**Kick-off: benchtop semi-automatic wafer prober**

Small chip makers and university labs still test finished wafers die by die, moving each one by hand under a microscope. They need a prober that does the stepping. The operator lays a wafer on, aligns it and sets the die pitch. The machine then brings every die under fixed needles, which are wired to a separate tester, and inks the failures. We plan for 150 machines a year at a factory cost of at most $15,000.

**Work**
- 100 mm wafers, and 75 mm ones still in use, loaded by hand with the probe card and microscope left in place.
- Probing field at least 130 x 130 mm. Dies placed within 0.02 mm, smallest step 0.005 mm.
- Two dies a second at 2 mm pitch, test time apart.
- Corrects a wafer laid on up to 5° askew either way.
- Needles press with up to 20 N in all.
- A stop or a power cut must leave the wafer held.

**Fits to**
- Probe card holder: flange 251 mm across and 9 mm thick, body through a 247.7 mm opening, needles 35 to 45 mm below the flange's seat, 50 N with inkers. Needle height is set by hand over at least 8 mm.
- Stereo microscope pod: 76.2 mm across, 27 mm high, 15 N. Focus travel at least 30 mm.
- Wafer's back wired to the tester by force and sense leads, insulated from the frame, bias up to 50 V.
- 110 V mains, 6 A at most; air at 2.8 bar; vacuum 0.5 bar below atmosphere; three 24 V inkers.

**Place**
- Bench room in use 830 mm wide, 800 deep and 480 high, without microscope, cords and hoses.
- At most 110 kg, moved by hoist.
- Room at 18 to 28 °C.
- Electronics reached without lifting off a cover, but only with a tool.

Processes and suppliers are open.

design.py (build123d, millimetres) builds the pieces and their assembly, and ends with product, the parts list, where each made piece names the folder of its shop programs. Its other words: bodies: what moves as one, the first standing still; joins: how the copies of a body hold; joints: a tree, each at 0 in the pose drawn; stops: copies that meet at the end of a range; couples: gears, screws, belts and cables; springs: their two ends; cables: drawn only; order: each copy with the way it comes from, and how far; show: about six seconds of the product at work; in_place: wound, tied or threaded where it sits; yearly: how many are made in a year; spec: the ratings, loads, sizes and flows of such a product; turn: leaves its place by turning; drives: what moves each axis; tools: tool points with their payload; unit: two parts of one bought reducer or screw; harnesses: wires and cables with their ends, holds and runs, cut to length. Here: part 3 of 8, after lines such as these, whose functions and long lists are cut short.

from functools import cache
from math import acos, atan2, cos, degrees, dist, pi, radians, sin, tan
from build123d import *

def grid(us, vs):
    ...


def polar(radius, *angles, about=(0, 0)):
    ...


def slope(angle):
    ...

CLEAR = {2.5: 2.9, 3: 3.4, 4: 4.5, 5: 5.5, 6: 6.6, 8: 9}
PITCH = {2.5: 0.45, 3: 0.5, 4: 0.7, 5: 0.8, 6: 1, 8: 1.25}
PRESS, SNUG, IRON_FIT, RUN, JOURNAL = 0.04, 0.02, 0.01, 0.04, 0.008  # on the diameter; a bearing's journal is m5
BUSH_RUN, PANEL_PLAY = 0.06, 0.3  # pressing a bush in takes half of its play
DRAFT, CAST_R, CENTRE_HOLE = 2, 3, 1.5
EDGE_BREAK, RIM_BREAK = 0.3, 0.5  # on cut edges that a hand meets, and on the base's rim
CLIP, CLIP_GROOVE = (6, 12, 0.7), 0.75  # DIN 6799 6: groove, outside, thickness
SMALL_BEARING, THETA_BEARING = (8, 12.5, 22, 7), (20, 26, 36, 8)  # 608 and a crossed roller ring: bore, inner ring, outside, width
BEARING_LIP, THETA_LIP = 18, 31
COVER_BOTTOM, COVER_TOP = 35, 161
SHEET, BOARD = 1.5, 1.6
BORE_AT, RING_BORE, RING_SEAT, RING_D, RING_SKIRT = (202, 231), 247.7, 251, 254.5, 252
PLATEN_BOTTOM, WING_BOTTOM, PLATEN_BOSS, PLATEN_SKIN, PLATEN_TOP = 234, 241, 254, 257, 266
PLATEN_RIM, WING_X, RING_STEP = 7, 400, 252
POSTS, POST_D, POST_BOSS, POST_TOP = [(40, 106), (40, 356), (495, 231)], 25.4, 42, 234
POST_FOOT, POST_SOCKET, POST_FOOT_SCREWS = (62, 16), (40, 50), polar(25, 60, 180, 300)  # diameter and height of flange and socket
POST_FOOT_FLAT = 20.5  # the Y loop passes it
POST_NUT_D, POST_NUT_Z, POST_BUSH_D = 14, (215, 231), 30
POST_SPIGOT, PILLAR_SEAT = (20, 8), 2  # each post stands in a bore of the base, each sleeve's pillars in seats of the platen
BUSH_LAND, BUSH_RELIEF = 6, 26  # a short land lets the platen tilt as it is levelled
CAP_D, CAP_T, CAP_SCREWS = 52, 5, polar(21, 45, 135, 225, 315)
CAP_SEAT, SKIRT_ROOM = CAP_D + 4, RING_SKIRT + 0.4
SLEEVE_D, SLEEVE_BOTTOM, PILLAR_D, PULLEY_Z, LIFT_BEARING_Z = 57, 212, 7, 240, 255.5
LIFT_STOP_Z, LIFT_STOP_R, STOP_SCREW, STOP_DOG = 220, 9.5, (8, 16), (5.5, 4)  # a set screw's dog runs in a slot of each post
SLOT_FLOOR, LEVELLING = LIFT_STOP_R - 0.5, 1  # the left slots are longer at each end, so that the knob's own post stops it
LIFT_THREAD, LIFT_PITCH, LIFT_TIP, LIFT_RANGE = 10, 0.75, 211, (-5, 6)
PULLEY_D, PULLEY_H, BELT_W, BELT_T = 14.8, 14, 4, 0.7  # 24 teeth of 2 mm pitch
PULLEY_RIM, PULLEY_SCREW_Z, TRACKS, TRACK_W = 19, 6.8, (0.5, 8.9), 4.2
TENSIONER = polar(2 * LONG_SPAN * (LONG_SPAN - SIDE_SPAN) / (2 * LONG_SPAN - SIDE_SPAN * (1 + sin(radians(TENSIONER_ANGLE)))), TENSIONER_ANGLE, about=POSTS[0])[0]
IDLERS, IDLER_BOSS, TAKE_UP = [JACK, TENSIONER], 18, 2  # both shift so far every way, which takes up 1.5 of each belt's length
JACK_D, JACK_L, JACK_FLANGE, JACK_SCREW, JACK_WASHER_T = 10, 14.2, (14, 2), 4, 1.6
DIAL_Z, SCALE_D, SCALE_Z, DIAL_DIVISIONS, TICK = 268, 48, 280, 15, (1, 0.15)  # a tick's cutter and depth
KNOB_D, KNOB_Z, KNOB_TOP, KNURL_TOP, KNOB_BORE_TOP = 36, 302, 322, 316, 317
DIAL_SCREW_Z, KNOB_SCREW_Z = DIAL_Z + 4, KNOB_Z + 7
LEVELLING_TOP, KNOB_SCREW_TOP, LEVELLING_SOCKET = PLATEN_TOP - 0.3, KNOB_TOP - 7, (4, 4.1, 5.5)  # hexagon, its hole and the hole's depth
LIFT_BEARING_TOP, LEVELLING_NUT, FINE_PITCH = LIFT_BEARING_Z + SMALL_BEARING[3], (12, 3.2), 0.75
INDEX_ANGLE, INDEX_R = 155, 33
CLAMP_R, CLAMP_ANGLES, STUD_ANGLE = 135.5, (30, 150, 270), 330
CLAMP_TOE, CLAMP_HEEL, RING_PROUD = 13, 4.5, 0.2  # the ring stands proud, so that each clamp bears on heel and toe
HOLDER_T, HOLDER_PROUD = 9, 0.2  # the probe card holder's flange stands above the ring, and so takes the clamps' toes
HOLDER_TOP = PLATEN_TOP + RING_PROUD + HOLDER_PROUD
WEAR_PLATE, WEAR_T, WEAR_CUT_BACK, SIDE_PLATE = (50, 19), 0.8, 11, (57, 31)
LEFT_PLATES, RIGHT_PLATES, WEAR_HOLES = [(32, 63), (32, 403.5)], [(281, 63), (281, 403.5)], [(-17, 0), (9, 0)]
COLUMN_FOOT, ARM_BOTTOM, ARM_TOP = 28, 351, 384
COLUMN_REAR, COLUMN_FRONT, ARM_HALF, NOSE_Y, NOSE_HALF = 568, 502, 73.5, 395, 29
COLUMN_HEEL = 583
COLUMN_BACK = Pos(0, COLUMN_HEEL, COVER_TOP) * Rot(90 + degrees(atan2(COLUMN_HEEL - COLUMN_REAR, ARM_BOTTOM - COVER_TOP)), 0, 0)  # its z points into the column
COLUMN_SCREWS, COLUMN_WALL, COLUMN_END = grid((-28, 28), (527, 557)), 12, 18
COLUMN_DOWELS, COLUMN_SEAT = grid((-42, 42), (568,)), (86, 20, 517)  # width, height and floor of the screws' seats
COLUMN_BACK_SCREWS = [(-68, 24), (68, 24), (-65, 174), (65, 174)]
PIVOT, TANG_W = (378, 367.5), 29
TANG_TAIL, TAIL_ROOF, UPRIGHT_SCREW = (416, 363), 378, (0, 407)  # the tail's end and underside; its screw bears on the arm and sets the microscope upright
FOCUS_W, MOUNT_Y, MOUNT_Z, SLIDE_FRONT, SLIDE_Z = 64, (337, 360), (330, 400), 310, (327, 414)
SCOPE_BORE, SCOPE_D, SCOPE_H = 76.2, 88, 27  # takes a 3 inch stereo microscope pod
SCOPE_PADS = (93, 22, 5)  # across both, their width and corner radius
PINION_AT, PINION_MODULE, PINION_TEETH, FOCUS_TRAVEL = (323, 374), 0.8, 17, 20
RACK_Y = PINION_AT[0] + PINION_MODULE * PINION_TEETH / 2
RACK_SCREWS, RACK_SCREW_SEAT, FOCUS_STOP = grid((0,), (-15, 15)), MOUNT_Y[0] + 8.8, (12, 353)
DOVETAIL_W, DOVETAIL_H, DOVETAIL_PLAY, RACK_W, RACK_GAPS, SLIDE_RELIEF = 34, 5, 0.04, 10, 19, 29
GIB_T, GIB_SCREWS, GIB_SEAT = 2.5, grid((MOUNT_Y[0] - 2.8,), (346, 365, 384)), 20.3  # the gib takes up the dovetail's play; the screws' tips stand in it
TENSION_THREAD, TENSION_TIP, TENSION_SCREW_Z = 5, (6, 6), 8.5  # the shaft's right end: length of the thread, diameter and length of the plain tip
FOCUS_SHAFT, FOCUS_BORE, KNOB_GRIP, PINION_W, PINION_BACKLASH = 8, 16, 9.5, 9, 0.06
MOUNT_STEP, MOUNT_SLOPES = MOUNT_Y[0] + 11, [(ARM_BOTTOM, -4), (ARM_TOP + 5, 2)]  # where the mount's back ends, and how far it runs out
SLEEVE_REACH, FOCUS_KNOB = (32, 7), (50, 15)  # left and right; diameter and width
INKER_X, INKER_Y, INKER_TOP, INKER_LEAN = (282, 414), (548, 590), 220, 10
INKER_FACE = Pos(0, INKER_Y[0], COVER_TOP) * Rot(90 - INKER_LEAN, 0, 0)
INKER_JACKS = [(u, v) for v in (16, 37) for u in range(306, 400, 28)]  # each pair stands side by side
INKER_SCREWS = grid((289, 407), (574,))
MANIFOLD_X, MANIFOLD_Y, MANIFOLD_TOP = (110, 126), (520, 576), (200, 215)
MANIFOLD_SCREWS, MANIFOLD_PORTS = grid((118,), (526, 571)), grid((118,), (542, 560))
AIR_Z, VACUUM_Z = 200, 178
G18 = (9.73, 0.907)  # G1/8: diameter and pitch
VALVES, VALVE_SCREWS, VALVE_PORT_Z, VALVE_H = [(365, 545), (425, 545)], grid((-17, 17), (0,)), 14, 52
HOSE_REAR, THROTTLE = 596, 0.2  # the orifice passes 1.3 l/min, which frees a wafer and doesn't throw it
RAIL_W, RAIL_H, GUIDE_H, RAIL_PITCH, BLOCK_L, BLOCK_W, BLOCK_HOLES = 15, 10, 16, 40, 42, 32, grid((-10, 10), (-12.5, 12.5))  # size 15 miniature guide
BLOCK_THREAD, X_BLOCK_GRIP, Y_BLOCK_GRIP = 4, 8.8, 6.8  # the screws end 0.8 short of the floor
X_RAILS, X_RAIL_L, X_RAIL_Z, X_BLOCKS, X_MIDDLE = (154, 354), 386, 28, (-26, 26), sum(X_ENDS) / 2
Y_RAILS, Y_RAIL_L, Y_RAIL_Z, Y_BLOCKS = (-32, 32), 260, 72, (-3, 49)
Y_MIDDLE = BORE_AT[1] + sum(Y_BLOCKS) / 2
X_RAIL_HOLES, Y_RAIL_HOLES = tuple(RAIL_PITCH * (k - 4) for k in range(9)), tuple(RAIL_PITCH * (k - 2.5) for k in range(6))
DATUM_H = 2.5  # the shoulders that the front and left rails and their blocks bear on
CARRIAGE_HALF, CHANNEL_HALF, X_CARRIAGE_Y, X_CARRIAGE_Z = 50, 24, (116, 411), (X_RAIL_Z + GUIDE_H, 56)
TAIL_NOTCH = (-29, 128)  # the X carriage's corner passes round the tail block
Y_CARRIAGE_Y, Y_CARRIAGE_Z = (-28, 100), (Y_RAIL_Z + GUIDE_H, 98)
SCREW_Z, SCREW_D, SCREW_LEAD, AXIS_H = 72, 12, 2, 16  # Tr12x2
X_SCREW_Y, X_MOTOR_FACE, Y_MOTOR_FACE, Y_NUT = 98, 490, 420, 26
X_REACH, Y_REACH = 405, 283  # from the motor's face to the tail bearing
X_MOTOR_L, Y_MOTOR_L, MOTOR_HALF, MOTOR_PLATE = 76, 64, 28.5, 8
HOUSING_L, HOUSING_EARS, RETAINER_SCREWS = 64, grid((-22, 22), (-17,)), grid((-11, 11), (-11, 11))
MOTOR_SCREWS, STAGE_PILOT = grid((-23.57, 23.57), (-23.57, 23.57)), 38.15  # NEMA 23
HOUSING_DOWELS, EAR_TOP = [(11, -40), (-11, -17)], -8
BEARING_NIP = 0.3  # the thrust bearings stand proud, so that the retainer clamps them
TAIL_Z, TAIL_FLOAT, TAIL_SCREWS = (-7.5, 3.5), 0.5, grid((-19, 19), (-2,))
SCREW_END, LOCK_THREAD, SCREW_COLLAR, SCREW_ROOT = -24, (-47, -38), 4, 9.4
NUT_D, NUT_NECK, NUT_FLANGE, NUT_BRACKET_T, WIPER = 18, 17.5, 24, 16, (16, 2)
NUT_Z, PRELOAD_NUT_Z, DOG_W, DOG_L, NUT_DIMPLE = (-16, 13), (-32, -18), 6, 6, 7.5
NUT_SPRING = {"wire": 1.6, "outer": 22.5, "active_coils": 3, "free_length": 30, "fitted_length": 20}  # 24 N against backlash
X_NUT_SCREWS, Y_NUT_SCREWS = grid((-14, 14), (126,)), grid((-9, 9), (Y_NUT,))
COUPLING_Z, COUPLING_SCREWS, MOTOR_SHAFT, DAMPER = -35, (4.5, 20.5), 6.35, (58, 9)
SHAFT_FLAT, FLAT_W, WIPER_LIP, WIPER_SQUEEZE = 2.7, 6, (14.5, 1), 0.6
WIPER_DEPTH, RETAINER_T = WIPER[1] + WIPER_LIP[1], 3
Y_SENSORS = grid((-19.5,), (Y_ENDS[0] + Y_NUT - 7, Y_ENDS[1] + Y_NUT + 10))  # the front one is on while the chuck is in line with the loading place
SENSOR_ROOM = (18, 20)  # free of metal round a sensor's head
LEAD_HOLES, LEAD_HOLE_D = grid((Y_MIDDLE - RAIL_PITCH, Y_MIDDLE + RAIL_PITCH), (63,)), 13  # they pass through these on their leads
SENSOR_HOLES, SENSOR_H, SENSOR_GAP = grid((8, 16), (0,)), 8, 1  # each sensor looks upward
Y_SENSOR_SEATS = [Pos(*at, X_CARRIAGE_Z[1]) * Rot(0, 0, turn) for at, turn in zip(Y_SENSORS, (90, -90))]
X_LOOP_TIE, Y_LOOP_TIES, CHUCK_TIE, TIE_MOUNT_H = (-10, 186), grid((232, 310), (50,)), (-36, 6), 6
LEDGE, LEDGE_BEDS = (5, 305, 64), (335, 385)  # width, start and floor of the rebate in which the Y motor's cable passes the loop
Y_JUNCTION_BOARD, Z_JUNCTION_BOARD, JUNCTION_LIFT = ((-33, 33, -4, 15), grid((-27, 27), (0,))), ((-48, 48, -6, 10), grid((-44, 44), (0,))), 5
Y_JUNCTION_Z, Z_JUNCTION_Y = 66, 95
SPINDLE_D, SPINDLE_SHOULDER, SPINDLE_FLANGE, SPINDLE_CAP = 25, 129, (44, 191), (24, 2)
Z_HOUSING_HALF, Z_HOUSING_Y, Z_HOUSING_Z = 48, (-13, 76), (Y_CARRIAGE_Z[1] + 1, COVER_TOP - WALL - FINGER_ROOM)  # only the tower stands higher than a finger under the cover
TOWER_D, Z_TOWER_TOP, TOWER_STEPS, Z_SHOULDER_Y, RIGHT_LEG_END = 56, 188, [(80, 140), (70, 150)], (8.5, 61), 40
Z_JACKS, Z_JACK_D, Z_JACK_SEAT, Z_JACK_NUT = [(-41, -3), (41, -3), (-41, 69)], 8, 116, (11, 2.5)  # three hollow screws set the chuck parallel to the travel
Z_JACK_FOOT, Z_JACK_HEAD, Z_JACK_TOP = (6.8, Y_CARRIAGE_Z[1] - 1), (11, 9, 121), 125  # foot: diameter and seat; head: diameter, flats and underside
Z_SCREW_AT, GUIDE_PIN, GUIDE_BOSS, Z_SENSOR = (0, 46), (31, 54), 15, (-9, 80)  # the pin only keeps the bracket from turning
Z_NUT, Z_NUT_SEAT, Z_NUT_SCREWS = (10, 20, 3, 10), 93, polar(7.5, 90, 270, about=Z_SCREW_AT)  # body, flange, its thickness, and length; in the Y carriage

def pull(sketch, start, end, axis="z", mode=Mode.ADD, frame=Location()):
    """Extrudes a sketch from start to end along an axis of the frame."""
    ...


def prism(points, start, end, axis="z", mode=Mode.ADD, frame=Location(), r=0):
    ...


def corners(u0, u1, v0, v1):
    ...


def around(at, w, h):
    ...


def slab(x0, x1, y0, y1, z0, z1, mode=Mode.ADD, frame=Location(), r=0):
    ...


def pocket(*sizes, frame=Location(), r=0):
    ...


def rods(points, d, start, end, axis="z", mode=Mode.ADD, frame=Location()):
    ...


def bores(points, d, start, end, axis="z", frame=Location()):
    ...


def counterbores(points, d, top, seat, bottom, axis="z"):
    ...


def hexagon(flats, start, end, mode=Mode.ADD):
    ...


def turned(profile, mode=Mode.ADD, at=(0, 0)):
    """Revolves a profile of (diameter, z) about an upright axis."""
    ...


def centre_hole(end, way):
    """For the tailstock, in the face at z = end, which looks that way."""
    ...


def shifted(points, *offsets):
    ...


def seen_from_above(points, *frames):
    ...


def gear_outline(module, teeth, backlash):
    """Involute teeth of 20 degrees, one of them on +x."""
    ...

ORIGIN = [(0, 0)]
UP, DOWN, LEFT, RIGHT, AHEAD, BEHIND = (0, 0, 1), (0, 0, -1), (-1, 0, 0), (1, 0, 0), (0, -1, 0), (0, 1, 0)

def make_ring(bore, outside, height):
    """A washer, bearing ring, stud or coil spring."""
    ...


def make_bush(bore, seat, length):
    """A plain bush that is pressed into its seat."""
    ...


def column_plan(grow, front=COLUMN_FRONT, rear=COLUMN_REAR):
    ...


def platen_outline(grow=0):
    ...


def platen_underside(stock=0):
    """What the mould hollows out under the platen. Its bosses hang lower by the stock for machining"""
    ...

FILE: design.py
def make_platen():
    with BuildPart() as platen:
        pull(platen_outline(), PLATEN_BOTTOM, PLATEN_TOP)
        fillet(platen.edges().group_by(Axis.Z)[-1], 1)
        add(platen_underside(), mode=Mode.SUBTRACT)
        # Seats of sleeves, caps and lift bearings
        bores(POSTS[:2], SLEEVE_D + 1, PLATEN_BOTTOM, WING_BOTTOM)
        bores(POSTS, CAP_D + 3, PLATEN_BOTTOM, PLATEN_BOSS)
        bores(POSTS, CAP_SEAT, PLATEN_TOP - CAP_T, PLATEN_TOP)
        bores(POSTS, SMALL_BEARING[2], LIFT_BEARING_Z, PLATEN_TOP)
        bores(POSTS, BEARING_LIP, PLATEN_BOSS, PLATEN_TOP)
        bores(shifted(CAP_SCREWS, *POSTS), CLEAR[3], PLATEN_BOSS, PLATEN_TOP)
        bores(shifted(CAP_SCREWS, *POSTS), PILLAR_D, PLATEN_BOSS, PLATEN_BOSS + PILLAR_SEAT)
        # Seat of the ring
        bores([BORE_AT], SKIRT_ROOM, PLATEN_BOTTOM, PLATEN_TOP)
        bores([BORE_AT], RING_D, RING_STEP, PLATEN_TOP)
        # Tapped holes
        bores(IDLERS, JACK_SCREW, PLATEN_BOSS, PLATEN_BOSS + 9.5)
        bores(polar(CLAMP_R, *CLAMP_ANGLES, STUD_ANGLE, about=BORE_AT), 3, PLATEN_TOP - 7.2, PLATEN_TOP)
        bores(shifted(WEAR_HOLES, *RIGHT_PLATES) + polar(INDEX_R, INDEX_ANGLE, about=POSTS[2]), 2.5, PLATEN_TOP - 7, PLATEN_TOP)
    return platen.part


def make_platen_ring():
    """Takes a dished holder, whose rails hang the probe card under the ring with its needles 35 to 45 below the seat."""
    top, seat = PLATEN_TOP + RING_PROUD, HOLDER_TOP - HOLDER_T
    with BuildPart() as ring:
        turned([(RING_BORE, WING_BOTTOM), (RING_SKIRT, WING_BOTTOM), (RING_SKIRT, RING_STEP), (RING_D - 0.1, RING_STEP), (RING_D - 0.1, top),
                (RING_SEAT, top), (RING_SEAT, seat), (RING_BORE, seat)])
        lower, _, ledge, upper = ring.edges().filter_by(GeomType.CIRCLE).group_by(Axis.Z)
        chamfer([*lower, *upper, ledge.sort_by(SortBy.RADIUS)[0]], EDGE_BREAK)
    return ring.part


def make_ring_clamp():
    """Its toe reaches over the ring to the probe card holder."""
    with BuildPart() as clamp:
        slab(-CLAMP_TOE, CLAMP_HEEL, -4, 4, 0, SHEET, r=1)
        bores(ORIGIN, CLEAR[3], 0, SHEET)
    return clamp.part


def make_thumb_screw(d, length, head, height):
    """Its head is knurled."""
    root, relief = d - 1.4 * PITCH[d], 2 * PITCH[d]
    with BuildPart() as screw:
        turned([(0, -length), (root, -length), (d, (d - root) / 2 - length), (d, -relief), (root, -relief), (root, 0), (d + 2.5, 0), (d + 2.5, 2), (head - 0.8, 2), (head, 2.4),
                (head, height - 0.6), (head - 1.2, height), (0, height)])
    return screw.part


def make_earth_plate():
    with BuildPart() as plate:
        slab(-6, 6, -6, 6, 0, WEAR_T, r=1)
        bores(ORIGIN, CLEAR[3], 0, WEAR_T)
    return plate.part


def make_earth_stud():
    with BuildPart() as stud:
        turned([(0, -6), (2.2, -6), (3, -5.6), (3, -1), (2.3, -1), (2.3, 0), (5.5, 0), (5.5, 1.5), (3, 1.5), (3, 7), (5.5, 7), (5.5, 9), (0, 9)])
    return stud.part


def make_wear_plate(cut_back):
    """The front one follows the platen's slanting edge."""
    x0, x1, y0, y1 = around((0, 0), *WEAR_PLATE)
    with BuildPart() as plate:
        prism([(x0, y0), (x1 - cut_back, y0), (x1, y1), (x0, y1)], 0, WEAR_T, r=1)
        bores(WEAR_HOLES, CLEAR[2.5], 0, WEAR_T)
    return plate.part


def stop_slot(spare):
    reach = STOP_DOG[0] / 2 + spare
    return -3.5, 3.5, LIFT_STOP_Z + LIFT_RANGE[0] - reach, LIFT_STOP_Z + LIFT_RANGE[1] + reach


def make_post(spare):
    seat, way, socket = POST_D + PRESS, POST_D - BUSH_RUN, POST_BOSS + POST_SOCKET[1]
    spigot, end = POST_SPIGOT[0] - SNUG, POST_BOSS - POST_SPIGOT[1]
    with BuildPart() as post:
        turned([(0, end), (spigot - 2, end), (spigot, end + 1), (spigot, POST_BOSS), (seat - 1.5, POST_BOSS), (seat, POST_BOSS + 2), (seat, socket),
                (way, socket), (way, POST_TOP - 1), (way - 1, POST_TOP), (0, POST_TOP)])
        bores(ORIGIN, POST_NUT_D, POST_NUT_Z[0], POST_TOP)
        bores(ORIGIN, LIFT_THREAD + 1, LIFT_TIP - 8, POST_TOP)
        prism(corners(*stop_slot(spare)), SLOT_FLOOR, POST_D, "y", Mode.SUBTRACT, r=3)
    return post.part


def make_post_nut():
    return make_bush(LIFT_THREAD, POST_NUT_D, POST_NUT_Z[1] - POST_NUT_Z[0])


def make_post_foot():
    (flange, thick), (socket, top) = POST_FOOT, POST_SOCKET
    with BuildPart() as foot:
        turned([(POST_D, 0), (flange, 0), (flange, thick - 1), (flange - 2, thick), (socket, thick), (socket, top - 1), (socket - 2, top), (POST_D + 1, top), (POST_D, top - 1)])
        pocket(POST_FOOT_FLAT, flange, -flange, flange, 0, thick)
        bores(POST_FOOT_SCREWS, CLEAR[5], 0, thick)
    return foot.part


def post_sleeve_blank(top):
    with BuildPart() as blank:
        turned([(POST_BUSH_D, SLEEVE_BOTTOM + 1), (POST_BUSH_D + 1, SLEEVE_BOTTOM), (SLEEVE_D - 2, SLEEVE_BOTTOM), (SLEEVE_D, SLEEVE_BOTTOM + 1), (SLEEVE_D, top), (POST_BUSH_D, top)])
    return blank.part


def make_post_sleeve():
    """The belts pass between its four pillars"""
    with BuildPart() as sleeve:
        add(post_sleeve_blank(PULLEY_Z))
        rods(CAP_SCREWS, PILLAR_D - RUN, PULLEY_Z, PLATEN_BOSS + PILLAR_SEAT)
        bores(CAP_SCREWS, 3, PLATEN_BOSS - 9, PLATEN_BOSS + PILLAR_SEAT)
        bores([(0, LIFT_STOP_Z)], STOP_SCREW[0], 0, SLEEVE_D, "y")
    return sleeve.part


def make_post_bush():
    """Slides on the post; the stop screw passes through it"""
    with BuildPart() as bush:
        add(make_bush(POST_D, POST_BUSH_D, PULLEY_Z - SLEEVE_BOTTOM))
        bores(ORIGIN, BUSH_RELIEF, BUSH_LAND, PULLEY_Z - SLEEVE_BOTTOM)
        bores([(0, LIFT_STOP_Z - SLEEVE_BOTTOM)], CLEAR[STOP_SCREW[0]], 0, POST_BUSH_D, "y")
    return bush.part


def make_post_cap():
    seat, recess = SMALL_BEARING[2], LIFT_BEARING_Z + SMALL_BEARING[3] - PLATEN_TOP + CAP_T
    with BuildPart() as cap:
        turned([(17, recess), (seat, recess), (seat, 0), (CAP_D, 0), (CAP_D, CAP_T - 0.5), (CAP_D - 1, CAP_T), (18, CAP_T), (17, CAP_T - 0.5)])
        counterbores(CAP_SCREWS, 3, CAP_T, CAP_T - 3, 0)
    return cap.part


def lift_screw_blank(journal, *stem):
    """The thread, and the collar that carries pulley, bearing and platen."""
    collar, root = PULLEY_Z - 2, LIFT_THREAD - 1.2
    turned([(0, LIFT_TIP), (root, LIFT_TIP), (LIFT_THREAD, LIFT_TIP + 0.6), (LIFT_THREAD, collar - 2), (root, collar - 2), (root, collar), (13, collar), (13, PULLEY_Z), (journal, PULLEY_Z), *stem])


def make_knob_screw():
    journal, stem, top = SMALL_BEARING[0] + JOURNAL, SMALL_BEARING[0] - RUN, KNOB_SCREW_TOP
    with BuildPart() as screw:
        lift_screw_blank(journal, (journal, LIFT_BEARING_TOP), (stem, LIFT_BEARING_TOP), (stem, top - 0.4), (stem - 0.8, top), (0, top))
        turned(corners(CLIP[0], LIFT_THREAD, LIFT_BEARING_TOP, LIFT_BEARING_TOP + CLIP_GROOVE), Mode.SUBTRACT)
        centre_hole(top, 1)
    return screw.part


def make_levelling_screw():
    """Its nut clamps bearing and pulley on the collar. To level the platen, the nut is slackened from above, through the cap, and a key turns the screw in the standing pulley."""
    d, top, (flats, hole, depth) = SMALL_BEARING[0], LEVELLING_TOP, LEVELLING_SOCKET
    journal, root, relief = d - SNUG, d - 1.2, LIFT_BEARING_TOP - 1.5
    with BuildPart() as screw:
        lift_screw_blank(journal, (journal, relief), (root, relief), (root, LIFT_BEARING_TOP), (journal, LIFT_BEARING_TOP), (journal, top - 0.4), (d - 0.8, top), (0, top))
        bores(ORIGIN, hole, top - depth, top)
        hexagon(flats, top - flats, top, Mode.SUBTRACT)
    return screw.part


def make_levelling_nut():
    """Slotted for a tubular key."""
    d, height = LEVELLING_NUT
    with BuildPart() as nut:
        turned(corners(SMALL_BEARING[0], d, 0, height))
        pocket(-d, d, -1, 1, height - 1, height)
    return nut.part


def make_pulley(set_screw):
    """The hub of a lift pulley reaches up to its bearing."""
    bore, top = (SMALL_BEARING[0] + SNUG, LIFT_BEARING_Z - PULLEY_Z) if set_screw else (JACK_D, PULLEY_H)
    with BuildPart() as pulley:
        turned([(bore, 0), (PULLEY_RIM, 0), (PULLEY_RIM, 2 * PULLEY_SCREW_Z), (12, 2 * PULLEY_SCREW_Z), (12, top), (bore, top)])
        for z in TRACKS:
            turned(corners(PULLEY_D, PULLEY_RIM, z, z + TRACK_W), Mode.SUBTRACT)
        if set_screw:
            bores([(0, PULLEY_SCREW_Z)], 2.5, 0, PULLEY_RIM, "x")
    return pulley.part


def make_belt(span):
    with BuildPart() as belt:
        with BuildSketch():
            SlotCenterToCenter(span, PULLEY_D + 2 * BELT_T)
            SlotCenterToCenter(span, PULLEY_D, mode=Mode.SUBTRACT)
        extrude(amount=BELT_W)
    return belt.part


def make_side_belt():
    def round_pulleys(d):
        with BuildSketch() as outline:
            Polygon(POSTS[0], TENSIONER, POSTS[1], align=None)
            offset(amount=d / 2)
        return outline.sketch

    with BuildPart() as belt:
        pull(round_pulleys(PULLEY_D + 2 * BELT_T), 0, BELT_W)
        pull(round_pulleys(PULLEY_D), 0, BELT_W, mode=Mode.SUBTRACT)
    return belt.part


def make_jack_pin():
    """Hollow, and wide on its screw: it is pushed until the belts are tight, and then clamped to its boss"""
    bore, (flange, thick) = JACK_SCREW + 2 * TAKE_UP, JACK_FLANGE
    with BuildPart() as pin:
        turned([(bore, -JACK_L - thick), (flange, -JACK_L - thick), (flange, -JACK_L), (JACK_D - RUN, -JACK_L), (JACK_D - RUN, 0), (bore, 0)])
    return pin.part


def dial_ticks():
    """Place and upper end of each tick's round groove: whole and half divisions."""
    return [(polar((SCALE_D + TICK[0]) / 2 - TICK[1], k * 180 / DIAL_DIVISIONS)[0], SCALE_Z + (4 if k % 2 else 8)) for k in range(2 * DIAL_DIVISIONS)]


def make_dial():
    bore = SMALL_BEARING[0]
    with BuildPart() as dial:
        turned([(bore, DIAL_Z), (24, DIAL_Z), (24, DIAL_Z + 7), (34, SCALE_Z), (SCALE_D, SCALE_Z), (SCALE_D, 293), (51, 293), (51, 296), (37, KNOB_Z), (bore, KNOB_Z)])
        for at, end in dial_ticks():
            bores([at], TICK[0], SCALE_Z, end)
        bores([(0, DIAL_SCREW_Z)], 4, 0, SCALE_D, "y")
    return dial.part


def make_lift_knob():
    """Knurled below its rim, which has a fine groove."""
    with BuildPart() as knob:
        turned([(0, KNOB_Z), (KNOB_D - 1, KNOB_Z), (KNOB_D, KNOB_Z + 0.5), (KNOB_D, KNURL_TOP), (KNOB_D - 2, KNURL_TOP), (KNOB_D - 2, KNOB_TOP - 4), (KNOB_D + 2, KNOB_TOP - 4),
                (KNOB_D + 2, KNOB_TOP - 1.5), (KNOB_D - 1, KNOB_TOP), (0, KNOB_TOP)])
        turned(corners(KNOB_D, KNOB_D + 4, KNOB_TOP - 2.5, KNOB_TOP - 2), Mode.SUBTRACT)
        bores(ORIGIN, SMALL_BEARING[0], KNOB_Z, KNOB_BORE_TOP)
        bores([(0, KNOB_SCREW_Z)], 4, 0, KNOB_D, "y")
    return knob.part


def make_dial_index():
    with BuildPart() as index:
        prism([(-7.5, 0), (4, 0), (4, 3), (-4.5, 3), (-4.5, 13), (-7.5, 13)], -3, 3, "y")
        bores(ORIGIN, CLEAR[2.5], 0, 3)
    return index.part


# Column and focus mount, about the bore's middle plane

def column_form(stock=0):
    """The column's outside. The stock on its ends has draft toward the front."""
    heel, lean = COLUMN_HEEL - SHEET, (COLUMN_HEEL - COLUMN_FRONT) * slope(DRAFT) * bool(stock)
    with BuildPart() as form:
        prism(column_plan(-1.5, rear=heel), COLUMN_FOOT - 10, ARM_BOTTOM + 10)
        fillet(form.edges().filter_by(Axis.Z).group_by(Axis.Y)[0], 4)
        prism([(COLUMN_FRONT, COLUMN_FOOT - stock), (heel, COLUMN_FOOT - stock - lean), (heel, ARM_BOTTOM + stock + lean), (COLUMN_FRONT, ARM_BOTTOM + stock)], -100, 100, "x", Mode.INTERSECT)
    return form.part


def column_casting(stock=0):
    """A channel that opens to the rear"""
    with BuildPart() as hollow:
        prism(column_plan(-1.5 - COLUMN_WALL, COLUMN_FRONT + COLUMN_WALL, COLUMN_HEEL + 10), COLUMN_FOOT + COLUMN_END + 5, ARM_BOTTOM - COLUMN_END - 5)
        draft(hollow.faces().filter_by(Axis.Z), Plane.XZ.offset(-COLUMN_FRONT - COLUMN_WALL), DRAFT)
        fillet(hollow.edges().filter_by(lambda e: e.center().Y < COLUMN_HEEL), CAST_R + 1)
    with BuildPart() as casting:
        add(column_form(stock))
        split(bisect_by=Plane(COLUMN_BACK).offset(SHEET))
        add(hollow.part, mode=Mode.SUBTRACT)
    return casting.part


def column_seats():
    w, h, _ = COLUMN_SEAT
    return [around((0, z), w, h) for z in (COLUMN_FOOT + COLUMN_END + h / 2, ARM_BOTTOM - COLUMN_END - h / 2)]


def make_column():
    with BuildPart() as column:
        add(column_casting())
        for seat in column_seats():
            prism(corners(*seat), COLUMN_SEAT[2], COLUMN_HEEL, "y", Mode.SUBTRACT, r=8)
        bores(COLUMN_SCREWS, CLEAR[8], COLUMN_FOOT, ARM_BOTTOM)
        bores(COLUMN_DOWELS, 6 + SNUG, COLUMN_FOOT, COLUMN_FOOT + 12)
        bores(COLUMN_BACK_SCREWS, 3, SHEET, SHEET + 9, frame=COLUMN_BACK)
    return column.part


def make_column_back():
    low, high = (column_plan(-2.5, rear=y)[2][0] for y in (COLUMN_HEEL, COLUMN_REAR))
    with BuildPart() as plate:
        prism([(-low, 1), (low, 1), (high, ARM_BOTTOM - COVER_TOP), (-high, ARM_BOTTOM - COVER_TOP)], 0, SHEET, r=2)
        bores(COLUMN_BACK_SCREWS, CLEAR[3], 0, SHEET)
    return plate.part


def make_arm():
    radius = (ARM_TOP - ARM_BOTTOM) / 2
    tip = PIVOT[0] - radius
    with BuildPart() as arm:
        prism([(-NOSE_HALF, tip), (NOSE_HALF, tip), *column_plan(0, NOSE_Y)[1:], (-NOSE_HALF, NOSE_Y)], ARM_BOTTOM, ARM_TOP)
        fillet(arm.edges().filter_by(Axis.X).group_by(Axis.Y)[0], radius - 0.5)
        fillet(arm.edges().filter_by(Axis.Z).group_by(Axis.Y)[-1], 3)
        pocket(-TANG_W / 2, TANG_W / 2, tip - 5, NOSE_Y + 1, ARM_BOTTOM, ARM_TOP, r=4.5)
        pocket(-TANG_W / 2, TANG_W / 2, tip - 5, TANG_TAIL[0] + 6, ARM_BOTTOM, TAIL_ROOF, r=4.5)
        counterbores([PIVOT], 8, -NOSE_HALF, 8 - NOSE_HALF, 0, "x")
        bores(COLUMN_SCREWS, 8, ARM_BOTTOM, ARM_BOTTOM + 21)
    return arm.part


def dovetail(play=0, gib=0):
    half, face, depth = DOVETAIL_W / 2 + play, MOUNT_Y[0], DOVETAIL_H + play
    return [(-half, face), (half + gib, face), (half + gib + depth * slope(30), face - depth), (-half - depth * slope(30), face - depth)]


def gib_section():
    flank = [(DOVETAIL_W / 2 + DOVETAIL_PLAY + depth * slope(30), MOUNT_Y[0] - depth) for depth in (0.2, DOVETAIL_H)]
    return flank + shifted(flank[::-1], (GIB_T - 0.2, 0))


def make_focus_gib():
    with BuildPart() as gib:
        prism(gib_section(), SLIDE_Z[0], SLIDE_Z[1] - 12)
        bores(GIB_SCREWS, 2.6, GIB_SEAT, FOCUS_W / 2, "x")
        with Locations(*[facing((GIB_SEAT, *at), LEFT) for at in GIB_SCREWS]):
            Cone(1.3, 0, 1.3 * slope(31), align=(Align.CENTER, Align.CENTER, Align.MIN), mode=Mode.SUBTRACT)
    return gib.part


def make_focus_mount():
    half, (face, back), ((low, down), (high, up)) = FOCUS_W / 2, MOUNT_Y, MOUNT_SLOPES
    with BuildPart() as mount:
        slab(-half, half, face, MOUNT_STEP, *MOUNT_Z)
        prism([(MOUNT_STEP, low + down), (back, low), (back, high), (MOUNT_STEP, high + up)], -half, half, "x")
        slab(-TANG_W / 2, TANG_W / 2 - 0.1, back, PIVOT[0] + 11, ARM_BOTTOM + 4, ARM_TOP - 8)
        slab(-TANG_W / 2, TANG_W / 2 - 0.1, back, *TANG_TAIL, ARM_TOP - 8)
        bores([UPRIGHT_SCREW], 6, TANG_TAIL[1], ARM_TOP)
        prism(dovetail(), *MOUNT_Z)
        pocket(-RACK_W / 2, RACK_W / 2, face - 7, face, *MOUNT_Z)
        prism(corners(*around(FOCUS_STOP, 4.2, 2 * FOCUS_TRAVEL + 4)), face - 7, face - 2, "y", Mode.SUBTRACT, r=2)
        counterbores(shifted(RACK_SCREWS, (0, PINION_AT[1])), 3, NOSE_Y, RACK_SCREW_SEAT, face, "y")
        bores([PIVOT], 8, -half, half, "x")
    return mount.part

def make_focus_slide():
    half, face, (bottom, top) = FOCUS_W / 2, MOUNT_Y[0] - RUN, SLIDE_Z
    under, middle, front = top - SCOPE_H, (0, BORE_AT[1]), BORE_AT[1] - SCOPE_D
    with BuildSketch() as plan:
        Polygon(*corners(-half, half, BORE_AT[1], face), align=None)
        with Locations(middle):
            Circle(SCOPE_D / 2)
            RectangleRounded(*SCOPE_PADS)
        fillet(plan.vertices().filter_by(lambda v: abs(dist((v.X, v.Y), middle) - SCOPE_D / 2) < 0.01), 10.5)
    with BuildSketch() as side:
        Polygon((SLIDE_FRONT, bottom), (face, bottom), (face, top - 6), (face - 8, top), (front, top), (front, under), (SLIDE_FRONT, under), align=None)
        fillet(side.vertices().sort_by_distance((SLIDE_FRONT, under))[0], 26)
    with BuildPart() as slide:
        pull(plan.sketch, bottom, top)
        fillet(slide.edges().group_by(Axis.Z)[-1].filter_by(lambda e: e.center().Y < SLIDE_FRONT), 1.5)
        pull(side.sketch, -SCOPE_D, SCOPE_D, "x", Mode.INTERSECT)
        bores([middle], SCOPE_BORE, under, top)
        bores([(0, SLIDE_FRONT + 2)], SLIDE_RELIEF, top - 12, top)
        prism(dovetail(DOVETAIL_PLAY, GIB_T), bottom, top, mode=Mode.SUBTRACT)
        bores(GIB_SCREWS, 2.5, GIB_SEAT, half, "x")
        pocket(-RACK_W / 2 - 0.5, RACK_W / 2 + 0.5, RACK_Y - 1.5, face, bottom, top)
        bores([PINION_AT], FOCUS_BORE, -half, half, "x")
        bores([FOCUS_STOP], 4, SLIDE_FRONT, face, "y")
        bores([(0, top - SCOPE_H / 2)], 5, front, BORE_AT[1], "y")
    return slide.part


def rack_blank():
    with BuildPart() as blank:
        slab(0.05 - RACK_W / 2, RACK_W / 2 - 0.05, -PINION_MODULE, MOUNT_Y[0] - RACK_Y, -26, 26)
    return blank.part


def make_focus_rack():
    """Pitch line on y = 0, teeth toward -y, a gap at z = 0."""
    m, lean = PINION_MODULE, slope(20)
    with BuildPart() as rack:
        add(rack_blank())
        with BuildSketch(Plane.YZ):
            with GridLocations(0, pi * m, 1, RACK_GAPS):
                Polygon((-m, -m * (pi / 4 + lean)), (1.25 * m, -m * (pi / 4 - 1.25 * lean)), (1.25 * m, m * (pi / 4 - 1.25 * lean)), (-m, m * (pi / 4 + lean)), align=None)
        extrude(amount=5, both=True, mode=Mode.SUBTRACT)
        bores(RACK_SCREWS, 3, 2.4, 8, "y")
    return rack.part


def make_focus_pinion():
    with BuildPart() as pinion:
        pull(gear_outline(PINION_MODULE, PINION_TEETH, PINION_BACKLASH), -PINION_W / 2, PINION_W / 2)
        bores(ORIGIN, FOCUS_SHAFT, -PINION_W / 2, PINION_W / 2)
    return pinion.part


def make_focus_shaft():
    left, right = FOCUS_W / 2 + SLEEVE_REACH[0] + KNOB_GRIP, FOCUS_W / 2 + SLEEVE_REACH[1]
    root, shoulder, (tip, reach) = FOCUS_SHAFT - 1.2, right + TENSION_THREAD, TENSION_TIP
    with BuildPart() as shaft:
        rods(ORIGIN, FOCUS_SHAFT - RUN, -left, right - 1.5)
        chamfer(shaft.edges().sort_by(Axis.Z)[0], 0.5)
        turned([(0, right - 1.5), (root, right - 1.5), (root, right), (FOCUS_SHAFT, right), (FOCUS_SHAFT, shoulder - 1), (tip, shoulder), (tip, shoulder + reach), (0, shoulder + reach)])
        rods(ORIGIN, FOCUS_SHAFT + PRESS, -PINION_W / 2, PINION_W / 2)
    return shaft.part


def make_focus_sleeve(reach):
    seat = FOCUS_BORE + PRESS
    with BuildPart() as sleeve:
        turned([(FOCUS_SHAFT, -10), (15, -10), (seat, -9), (seat, 0), (18, 0), (18, 4), (15, 4), (15, reach), (FOCUS_SHAFT, reach)])
    return sleeve.part


def focus_knob_blank(screw_z):
    d, h = FOCUS_KNOB
    with BuildPart() as blank:
        rods(ORIGIN, d, 0, h)
        fillet(blank.edges().filter_by(GeomType.CIRCLE), 2)
        bores(ORIGIN + polar(14, 60, 240), 3, h - 1, h)
        bores([(0, screw_z)], 4, 0, -d / 2, "y")
    return blank.part


def make_focus_knob():
    with BuildPart() as knob:
        add(focus_knob_blank(6))
        bores(ORIGIN, FOCUS_SHAFT, 0, KNOB_GRIP)
    return knob.part


def make_tension_knob():
    """The right knob screws along the shaft and squeezes both friction washers, to about 100 N; its set screw then locks it on the plain tip"""
    with BuildPart() as knob:
        add(focus_knob_blank(TENSION_SCREW_Z))
        bores(ORIGIN, FOCUS_SHAFT, 0, TENSION_THREAD + TENSION_TIP[1] + 0.5)
    return knob.part


# Inker box and air set

def make_inker_box():
    def form(t, mode):
        lean = (INKER_TOP - t - COVER_TOP) * slope(INKER_LEAN)
        prism([(INKER_Y[0] + t, COVER_TOP), (INKER_Y[1] - t, COVER_TOP), (INKER_Y[1] - t, INKER_TOP - t), (INKER_Y[0] + t + lean, INKER_TOP - t)], INKER_X[0] + t, INKER_X[1] - t, "x", mode)

    with BuildPart() as box:
        form(0, Mode.ADD)
        fillet(box.edges().filter_by(lambda e: e.center().Z > COVER_TOP + 1), 4)
        form(3, Mode.SUBTRACT)
        rods(INKER_SCREWS, 10, COVER_TOP, INKER_TOP - 3)
        bores(INKER_SCREWS, 2.3, COVER_TOP, COVER_TOP + 12)
        bores(INKER_JACKS, 8.3, -4, 1, frame=INKER_FACE)
    return box.part


def make_inker_jack():
    with BuildPart() as jack:
        turned([(0, -18), (3, -18), (3, -13), (8, -13), (8, 0), (11, 0), (10, 4), (4, 4), (4, -11), (0, -11)])
    return jack.part


def make_inker_plug():
    """Moulded on the free end of an inker's lead, which leaves toward +x. Its contact lies deep in the sleeve"""
    with BuildPart() as plug:
        prism(corners(-2.5, 2.5, 0, 5), -22, 0, "x", r=1.5)
        bores([(0, 2.5)], 2, -22, -10, "x")
    return plug.part


def make_air_manifold():
    (front, rear), (vacuum, air) = MANIFOLD_Y, MANIFOLD_PORTS
    with BuildPart() as manifold:
        prism([(front, COVER_TOP), (rear, COVER_TOP), (rear, MANIFOLD_TOP[1]), (front, MANIFOLD_TOP[0])], *MANIFOLD_X, "x")
        fillet(manifold.edges().filter_by(Axis.X).sort_by(Axis.Z)[2:], 4)
        # G1/8 ports in the left face, M5 outlets below
        for (x, y), z in ((air, AIR_Z), (vacuum, VACUUM_Z)):
            bores([(y, z)], G18[0], MANIFOLD_X[0], x + 2, "x")
            bores([(x, y)], 3, COVER_TOP, z)
        bores(MANIFOLD_PORTS, 5, COVER_TOP, COVER_TOP + 6)
        bores(MANIFOLD_SCREWS, 4, COVER_TOP, COVER_TOP + 10)
    return manifold.part


def make_regulator():
    """Outlet nipple toward +x, inlet toward -x, gauge port toward -y."""
    with BuildPart() as body:
        slab(-12, 12, -12, 12, -11, 9, r=4)
        rods(ORIGIN, G18[0], 12, 19, "x")
        rods(ORIGIN, 12, 9, 14)
        rods(ORIGIN, 18, -15, -11)
        bores(ORIGIN, 4, -12, 19, "x")
        bores(ORIGIN, G18[0], -12, -5, "x")
        bores(ORIGIN, 5, -12, -6, "y")
    return body.part


def make_regulator_knob():
    with BuildPart() as knob:
        turned([(12, 9), (19, 9), (19, 16), (17, 17), (0, 17), (0, 14), (12, 14)])
    return knob.part


def make_filter_bowl():
    with BuildPart() as bowl:
        turned([(0, -30), (12, -30), (22, -24), (22, -11), (18, -11), (18, -23), (11, -28), (0, -28)])
    return bowl.part


def make_air_gauge():
    with BuildPart() as gauge:
        turned([(0, -5), (5, -5), (5, 0), (21, 0), (21, 9), (18, 9), (18, 8), (0, 8)])
    return gauge.part


def make_air_elbow():
    with BuildPart() as elbow:
        rods(ORIGIN, G18[0], -6, 0)
        hexagon(14, 0, 4)
        rods(ORIGIN, 11, 4, 11)
        with Locations((0, 0, 11)):
            Sphere(7.5)
        rods([(0, 11)], 12, 0, 19, "y")
        bores(ORIGIN, 4, -6, 11)
        bores([(0, 11)], 6, -2, 19, "y")
    return elbow.part


def make_barb(thread, flats, hose, length=4):
    with BuildPart() as barb:
        turned([(0, -length), (thread, -length), (thread, 0), (hose, 0), (hose, 7), (hose + 0.8, 7), (hose - 0.2, 10), (0, 10)])
        hexagon(flats, 0, 3)
        bores(ORIGIN, hose - 1, -length, 10)
    return barb.part


def make_throttle_barb():
    with BuildPart() as barb:
        add(make_barb(5, 7, 2.8))
        turned(corners(THROTTLE, 2, 0, 1))
    return barb.part


def make_vent_filter():
    with BuildPart() as vent:
        turned([(2.5, -4), (5, -4), (5, 0), (7, 0), (7, 3), (5, 8), (0, 8), (0, 5), (2.5, 5)])
        hexagon(8, 0, 3)
    return vent.part


def make_valve():
    with BuildPart() as valve:
        slab(-22, 22, -10, 10, 0, 3, r=3)
        slab(-11, 11, -15, 15, 0, 24, r=1)
        rods(ORIGIN, 21, 24, VALVE_H)
        for side in (-1, 1):
            bores([(0, VALVE_PORT_Z)], 5, side * 15, side * 9, "y")
        bores(ORIGIN, 5, VALVE_H - 6, VALVE_H)
        bores(VALVE_SCREWS, CLEAR[3], 0, 3)
    return valve.part


# XY stage

def rail_section(play):
    w, h = RAIL_W / 2 + play, RAIL_H + play
    right = [(w, 0), (w, 5.5), (w - 1.2, 7), (w, 8.5), (w, h)]
    return right + [(-y, z) for y, z in reversed(right)]


def make_rail(length, holes):
    with BuildPart() as rail:
        prism(rail_section(0), -length / 2, length / 2, "x")
        counterbores(grid(holes, (0,)), 3, RAIL_H, RAIL_H - 4.5, 0)
    return rail.part


def make_guide_block():
    with BuildPart() as block:
        slab(*around((0, 0), BLOCK_L - 14, BLOCK_W), 4, GUIDE_H)
        slab(*around((0, 0), BLOCK_L, BLOCK_W - 1), 4, GUIDE_H - 0.5)
        prism(rail_section(RUN), -BLOCK_L / 2, BLOCK_L / 2, "x", Mode.SUBTRACT)
        bores(BLOCK_HOLES, 3, GUIDE_H - BLOCK_THREAD, GUIDE_H)
    return block.part


X_BLOCK_SCREWS = shifted(BLOCK_HOLES, *grid(X_BLOCKS, X_RAILS))
Y_BLOCK_SCREWS = shifted([(v, u) for u, v in BLOCK_HOLES], *grid(Y_RAILS, Y_BLOCKS))
Y_RAIL_SCREWS = grid(Y_RAILS, [Y_MIDDLE + u for u in Y_RAIL_HOLES])


def make_x_carriage():
    (bottom, top), (front, rear) = X_CARRIAGE_Z, X_CARRIAGE_Y
    datum = X_RAILS[0] + BLOCK_W / 2
    with BuildPart() as carriage:
        slab(-CARRIAGE_HALF, CARRIAGE_HALF, front, rear, bottom, Y_RAIL_Z + DATUM_H, r=3)
        slab(-CARRIAGE_HALF, CARRIAGE_HALF, datum, datum + 6, bottom - DATUM_H, bottom)
        pocket(Y_RAILS[0] - RAIL_W / 2, CARRIAGE_HALF, front, rear, Y_RAIL_Z, Y_RAIL_Z + DATUM_H)
        pocket(-CHANNEL_HALF, CHANNEL_HALF, front, rear, top, Y_RAIL_Z)
        for at in Y_SENSORS:
            pocket(*around(at, *SENSOR_ROOM), top, Y_RAIL_Z, r=4.5)
        pocket(-CARRIAGE_HALF, CARRIAGE_HALF, Y_MIDDLE + Y_RAIL_L / 2 + 8, rear, top, Y_RAIL_Z + DATUM_H)
        pocket(-2 * CARRIAGE_HALF, TAIL_NOTCH[0], X_SCREW_Y, TAIL_NOTCH[1], bottom, Y_RAIL_Z + DATUM_H, r=8.5)
        pocket(-2 * CARRIAGE_HALF, LEDGE[0] - CARRIAGE_HALF, LEDGE[1], rear, LEDGE[2], Y_RAIL_Z + DATUM_H, r=8.5)
        counterbores(X_BLOCK_SCREWS, 3, Y_RAIL_Z, bottom + X_BLOCK_GRIP, bottom)
        counterbores(X_NUT_SCREWS, 5, top, bottom + 6.5, bottom)
        bores(Y_RAIL_SCREWS, 3, Y_RAIL_Z - 9, Y_RAIL_Z)
        bores(shifted(HOUSING_EARS, (0, Y_MOTOR_FACE)), 5, bottom, top)
        bores([(-u, Y_MOTOR_FACE + w) for u, w in HOUSING_DOWELS], 4 - SNUG, bottom, top)
        bores(shifted(TAIL_SCREWS, (0, Y_MOTOR_FACE - Y_REACH)), 4, bottom, top)
        bores([*seen_from_above(SENSOR_HOLES, *Y_SENSOR_SEATS), X_LOOP_TIE], 3, bottom, top)
        bores(Y_LOOP_TIES + shifted(Y_JUNCTION_BOARD[1], (Y_MIDDLE, Y_JUNCTION_Z)), 3, -CARRIAGE_HALF, 9 - CARRIAGE_HALF, "x")
        bores(LEAD_HOLES, LEAD_HOLE_D, -CARRIAGE_HALF, -CHANNEL_HALF, "x")
    return carriage.part


def make_y_carriage():
    bottom, top = Y_CARRIAGE_Z
    with BuildPart() as carriage:
        slab(-CARRIAGE_HALF, CARRIAGE_HALF, *Y_CARRIAGE_Y, bottom - DATUM_H, top, r=1)
        pocket(Y_RAILS[0] - BLOCK_W / 2, CARRIAGE_HALF, *Y_CARRIAGE_Y, bottom - DATUM_H, bottom)
        bores(ORIGIN, SPINDLE_CAP[0] + 2.5, top - 4, top)
        counterbores(Y_BLOCK_SCREWS, 3, top, bottom + Y_BLOCK_GRIP, bottom)
        counterbores(Y_NUT_SCREWS, 4, top, bottom + 5.5, bottom)
        bores(Z_JACKS, Z_JACK_FOOT[0] + 0.2, Z_JACK_FOOT[1], top)
        bores(Z_JACKS, 4, bottom, top)
        bores([Z_SCREW_AT], Z_NUT[1] + 1, Z_NUT_SEAT, top)
        bores([Z_SCREW_AT], CLEAR[6], bottom, top)
        bores(Z_NUT_SCREWS, 2.5, bottom, top)
        bores(shifted(SENSOR_HOLES, Z_SENSOR) + shifted(Z_JUNCTION_BOARD[1], (0, Z_JUNCTION_Y)), 3, bottom, top)
    return carriage.part


def make_drive_housing():
    """Along z from the motor's face, y up."""
    plate, window = -MOTOR_PLATE, -47
    with BuildPart() as housing:
        slab(-MOTOR_HALF, MOTOR_HALF, -MOTOR_HALF, MOTOR_HALF, plate, 0, r=4)
        slab(-15, 15, -AXIS_H, 15, BEARING_NIP - HOUSING_L, plate)
        slab(-MOTOR_HALF, MOTOR_HALF, -AXIS_H, EAR_TOP, -26, plate)
        pocket(-15, 15, EAR_TOP, 15, window, plate)
        bores(ORIGIN, 20, window, 0)
        bores(ORIGIN, STAGE_PILOT, -2, 0)
        bores(ORIGIN, BEARING_LIP, -HOUSING_L, 0)
        bores(ORIGIN, SMALL_BEARING[2], -HOUSING_L, 2 * SMALL_BEARING[3] - HOUSING_L)
        bores(MOTOR_SCREWS, 4, plate, 0)
        bores(RETAINER_SCREWS, 3, -HOUSING_L, 9 - HOUSING_L)
        bores(HOUSING_EARS, CLEAR[5], -AXIS_H, EAR_TOP, "y")
        bores(HOUSING_DOWELS, 4 + SNUG, -AXIS_H, EAR_TOP, "y")
    return housing.part


def make_bearing_retainer():
    with BuildPart() as retainer:
        slab(-15, 15, -15, 15, 0, RETAINER_T, r=2)
        bores(ORIGIN, BEARING_LIP, 0, RETAINER_T)
        bores(RETAINER_SCREWS, CLEAR[3], 0, RETAINER_T)
    return retainer.part


def make_tail_block():
    """Its bearing floats between the lip and a retainer."""
    with BuildPart() as block:
        slab(-15, 15, -AXIS_H, 15, *TAIL_Z)
        slab(-23, 23, -AXIS_H, EAR_TOP, *TAIL_Z)
        bores(ORIGIN, SMALL_BEARING[2], TAIL_Z[0], TAIL_FLOAT)
        bores(ORIGIN, BEARING_LIP, *TAIL_Z)
        bores(RETAINER_SCREWS, 3, *TAIL_Z)
        bores(TAIL_SCREWS, CLEAR[4], -AXIS_H, EAR_TOP, "y")
    return block.part


def make_lead_screw(reach):
    journal, clip, collar, end = SMALL_BEARING[0] + JOURNAL, -reach - SMALL_BEARING[3], -HOUSING_L - SCREW_COLLAR, MOTOR_SHAFT - SNUG
    with BuildPart() as screw:
        turned([(0, clip - 3), (journal - 1, clip - 3), (journal, clip - 2.5), (journal, -reach), (SCREW_D - 2, -reach), (SCREW_D, 1 - reach), (SCREW_D, -HOUSING_L), (journal, -HOUSING_L),
                (journal, LOCK_THREAD[0] - 2), (6.6, LOCK_THREAD[0] - 2), (6.6, LOCK_THREAD[0]), (8, LOCK_THREAD[0]), (8, LOCK_THREAD[1] - 0.6), (6.8, LOCK_THREAD[1]),
                (end, LOCK_THREAD[1]), (end, SCREW_END - 0.4), (end - 0.8, SCREW_END), (0, SCREW_END)])
        turned(corners(SCREW_ROOT, SCREW_D, collar - 2 * SCREW_LEAD, collar), Mode.SUBTRACT)
        turned(corners(CLIP[0], SCREW_D, clip - CLIP_GROOVE, clip), Mode.SUBTRACT)
        prism(corners(*around((0, COUPLING_Z + COUPLING_SCREWS[0]), SCREW_D, FLAT_W)), SHAFT_FLAT, SCREW_D, "y", Mode.SUBTRACT)
        centre_hole(SCREW_END, 1)
        centre_hole(clip - 3, -1)
    return screw.part


def make_bearing_spacer():
    return make_ring(8.1, 12, 4)


def wiper_groove(face, way):
    """Behind a lip, in the face that looks that way."""
    (wiper, width), (mouth, lip) = WIPER, WIPER_LIP
    bores(ORIGIN, mouth, face, face - way * lip)
    bores(ORIGIN, wiper, face - way * lip, face - way * (lip + width))


def make_lead_nut():
    """Pressed into its bracket. The slot in its nose drives the preload nut."""
    (nose, top), seat = NUT_Z, NUT_BRACKET_T / 2
    with BuildPart() as nut:
        turned([(SCREW_D, nose), (NUT_NECK, nose), (NUT_NECK, -seat), (NUT_D + PRESS, 1 - seat), (NUT_D + PRESS, seat), (NUT_FLANGE, seat), (NUT_FLANGE, top - 0.5), (NUT_FLANGE - 1, top),
                (SCREW_D, top)])
        wiper_groove(top, 1)
        pocket(-NUT_D, NUT_D, -DOG_W / 2, DOG_W / 2, nose, nose + DOG_L)
        bores(ORIGIN, 4.2, NUT_DIMPLE, NUT_D, "y")
    return nut.part


def make_preload_nut():
    bottom, nose = PRELOAD_NUT_Z
    seat = -NUT_BRACKET_T / 2 - NUT_SPRING["fitted_length"]
    with BuildPart() as nut:
        turned([(SCREW_D, bottom), (NUT_FLANGE - 1, bottom), (NUT_FLANGE, bottom + 0.5), (NUT_FLANGE, seat), (NUT_NECK, seat),
                (NUT_NECK, nose + DOG_L - 1), (NUT_NECK - 2, nose + DOG_L), (SCREW_D, nose + DOG_L)])
        wiper_groove(bottom, -1)
        for turn in (0, 180):
            pocket(-NUT_D, NUT_D, (DOG_W - RUN) / 2, NUT_D, nose, nose + DOG_L, frame=Rot(0, 0, turn))
    return nut.part


def make_wiper():
    """Felt, soaked in oil and squeezed into its groove."""
    return make_ring(SCREW_D, WIPER[0] + WIPER_SQUEEZE, WIPER[1])


def make_x_nut_bracket():
    half, under, front, rear, top = NUT_BRACKET_T / 2, X_CARRIAGE_Z[0], X_SCREW_Y - 14, X_SCREW_Y + 13, SCREW_Z + 14
    toe = X_CARRIAGE_Y[0] + 19
    with BuildSketch() as side:
        Polygon((front, under + 8), (front + 18, under - 10), (toe, under - 10), (toe, under), (rear, under), (rear, top), (front, top), align=None)
        fillet(side.vertices().filter_by(lambda v: v.X < toe), 4.5)
    with BuildPart() as bracket:
        pull(side.sketch, -half, half, "x")
        slab(-20, 20, X_CARRIAGE_Y[0], toe, under - 10, under)
        bores([(X_SCREW_Y, SCREW_Z)], NUT_D, -half, half, "x")
        bores([(0, X_SCREW_Y)], 4, SCREW_Z, top)
        bores(X_NUT_SCREWS, 5, under - 10, under)
    return bracket.part


def make_y_nut_bracket():
    """The flag on its left passes over the limit sensors."""
    half, bottom, top, flag = NUT_BRACKET_T / 2, SCREW_Z - 14, Y_CARRIAGE_Z[0], X_CARRIAGE_Z[1] + SENSOR_H + SENSOR_GAP
    with BuildSketch() as front:
        Polygon(*corners(-13, 13, bottom, top), align=None)
        Polygon(*corners(1.5 - CHANNEL_HALF, 0, flag, flag + 5), align=None)
        fillet(front.vertices().filter_by(lambda v: v.X > -14 and bottom < v.Y < top), 3.2)
    with BuildPart() as bracket:
        pull(front.sketch, Y_NUT - half, Y_NUT + half, "y")
        bores([(0, SCREW_Z)], NUT_D, Y_NUT - half, Y_NUT + half, "y")
        bores([(0, Y_NUT)], 4, bottom, SCREW_Z)
        bores(Y_NUT_SCREWS, 4, top - 9, top)
    return bracket.part


def make_stage_motor(length):
    with BuildPart() as motor:
        slab(-MOTOR_HALF, MOTOR_HALF, -MOTOR_HALF, MOTOR_HALF, 0, 5, r=4)
        turned([(0, -1.6), (38.1, -1.6), (38.1, 0), (56.5, 0), (56.5, length), (0, length)])
        bores(ORIGIN, MOTOR_SHAFT + RUN, -2, length)
        bores(MOTOR_SCREWS, 5, 0, 5)
    return motor.part


def make_stage_motor_shaft(length):
    with BuildPart() as shaft:
        rods(ORIGIN, MOTOR_SHAFT, -20.6, length + 10)
        for flat in ((-20.6, -5.6), (length + 1, length + 10)):
            pocket(-MOTOR_SHAFT, MOTOR_SHAFT, SHAFT_FLAT, MOTOR_SHAFT, *flat)
    return shaft.part


def make_coupling():
    with BuildPart() as coupling:
        turned(corners(MOTOR_SHAFT, 19, 0, 25))
        turned(corners(18, 20, 8, 11), Mode.SUBTRACT)
        turned(corners(16, 20, 13, 17), Mode.SUBTRACT)
        bores(grid((0,), COUPLING_SCREWS), 3, 0, 10, "y")
    return coupling.part


def make_damper():
    d, width = DAMPER
    with BuildPart() as damper:
        turned(corners(MOTOR_SHAFT, d, 0, width))
        bores([(0, width / 2)], 4, 0, d, "y")
    return damper.part


@cache
def make_limit_sensor():
    """Its head stands on the origin, and its lead leaves toward +x."""
    with BuildPart() as sensor:
        slab(0, 20, -4, 4, 0, 3, r=1)
        slab(-4, 4, -4, 4, 0, SENSOR_H)
        bores(SENSOR_HOLES, 3.2, 0, 3)
    return sensor.part


# Z and theta unit

def z_shoulder(within):
    """The tower and the shoulders behind it, as far as they lie within that diameter."""
    front, rear = Z_SHOULDER_Y
    with BuildSketch() as plan:
        Polygon(*corners(-Z_HOUSING_HALF, Z_HOUSING_HALF, 0, rear), align=None)
        with Locations(*grid((-TOWER_D, TOWER_D), (front - TOWER_D / 2,))):
            RectangleRounded(TOWER_D, TOWER_D, front, mode=Mode.SUBTRACT)
        Circle(TOWER_D / 2)
        Circle(within / 2, mode=Mode.INTERSECT)
    return plan.sketch
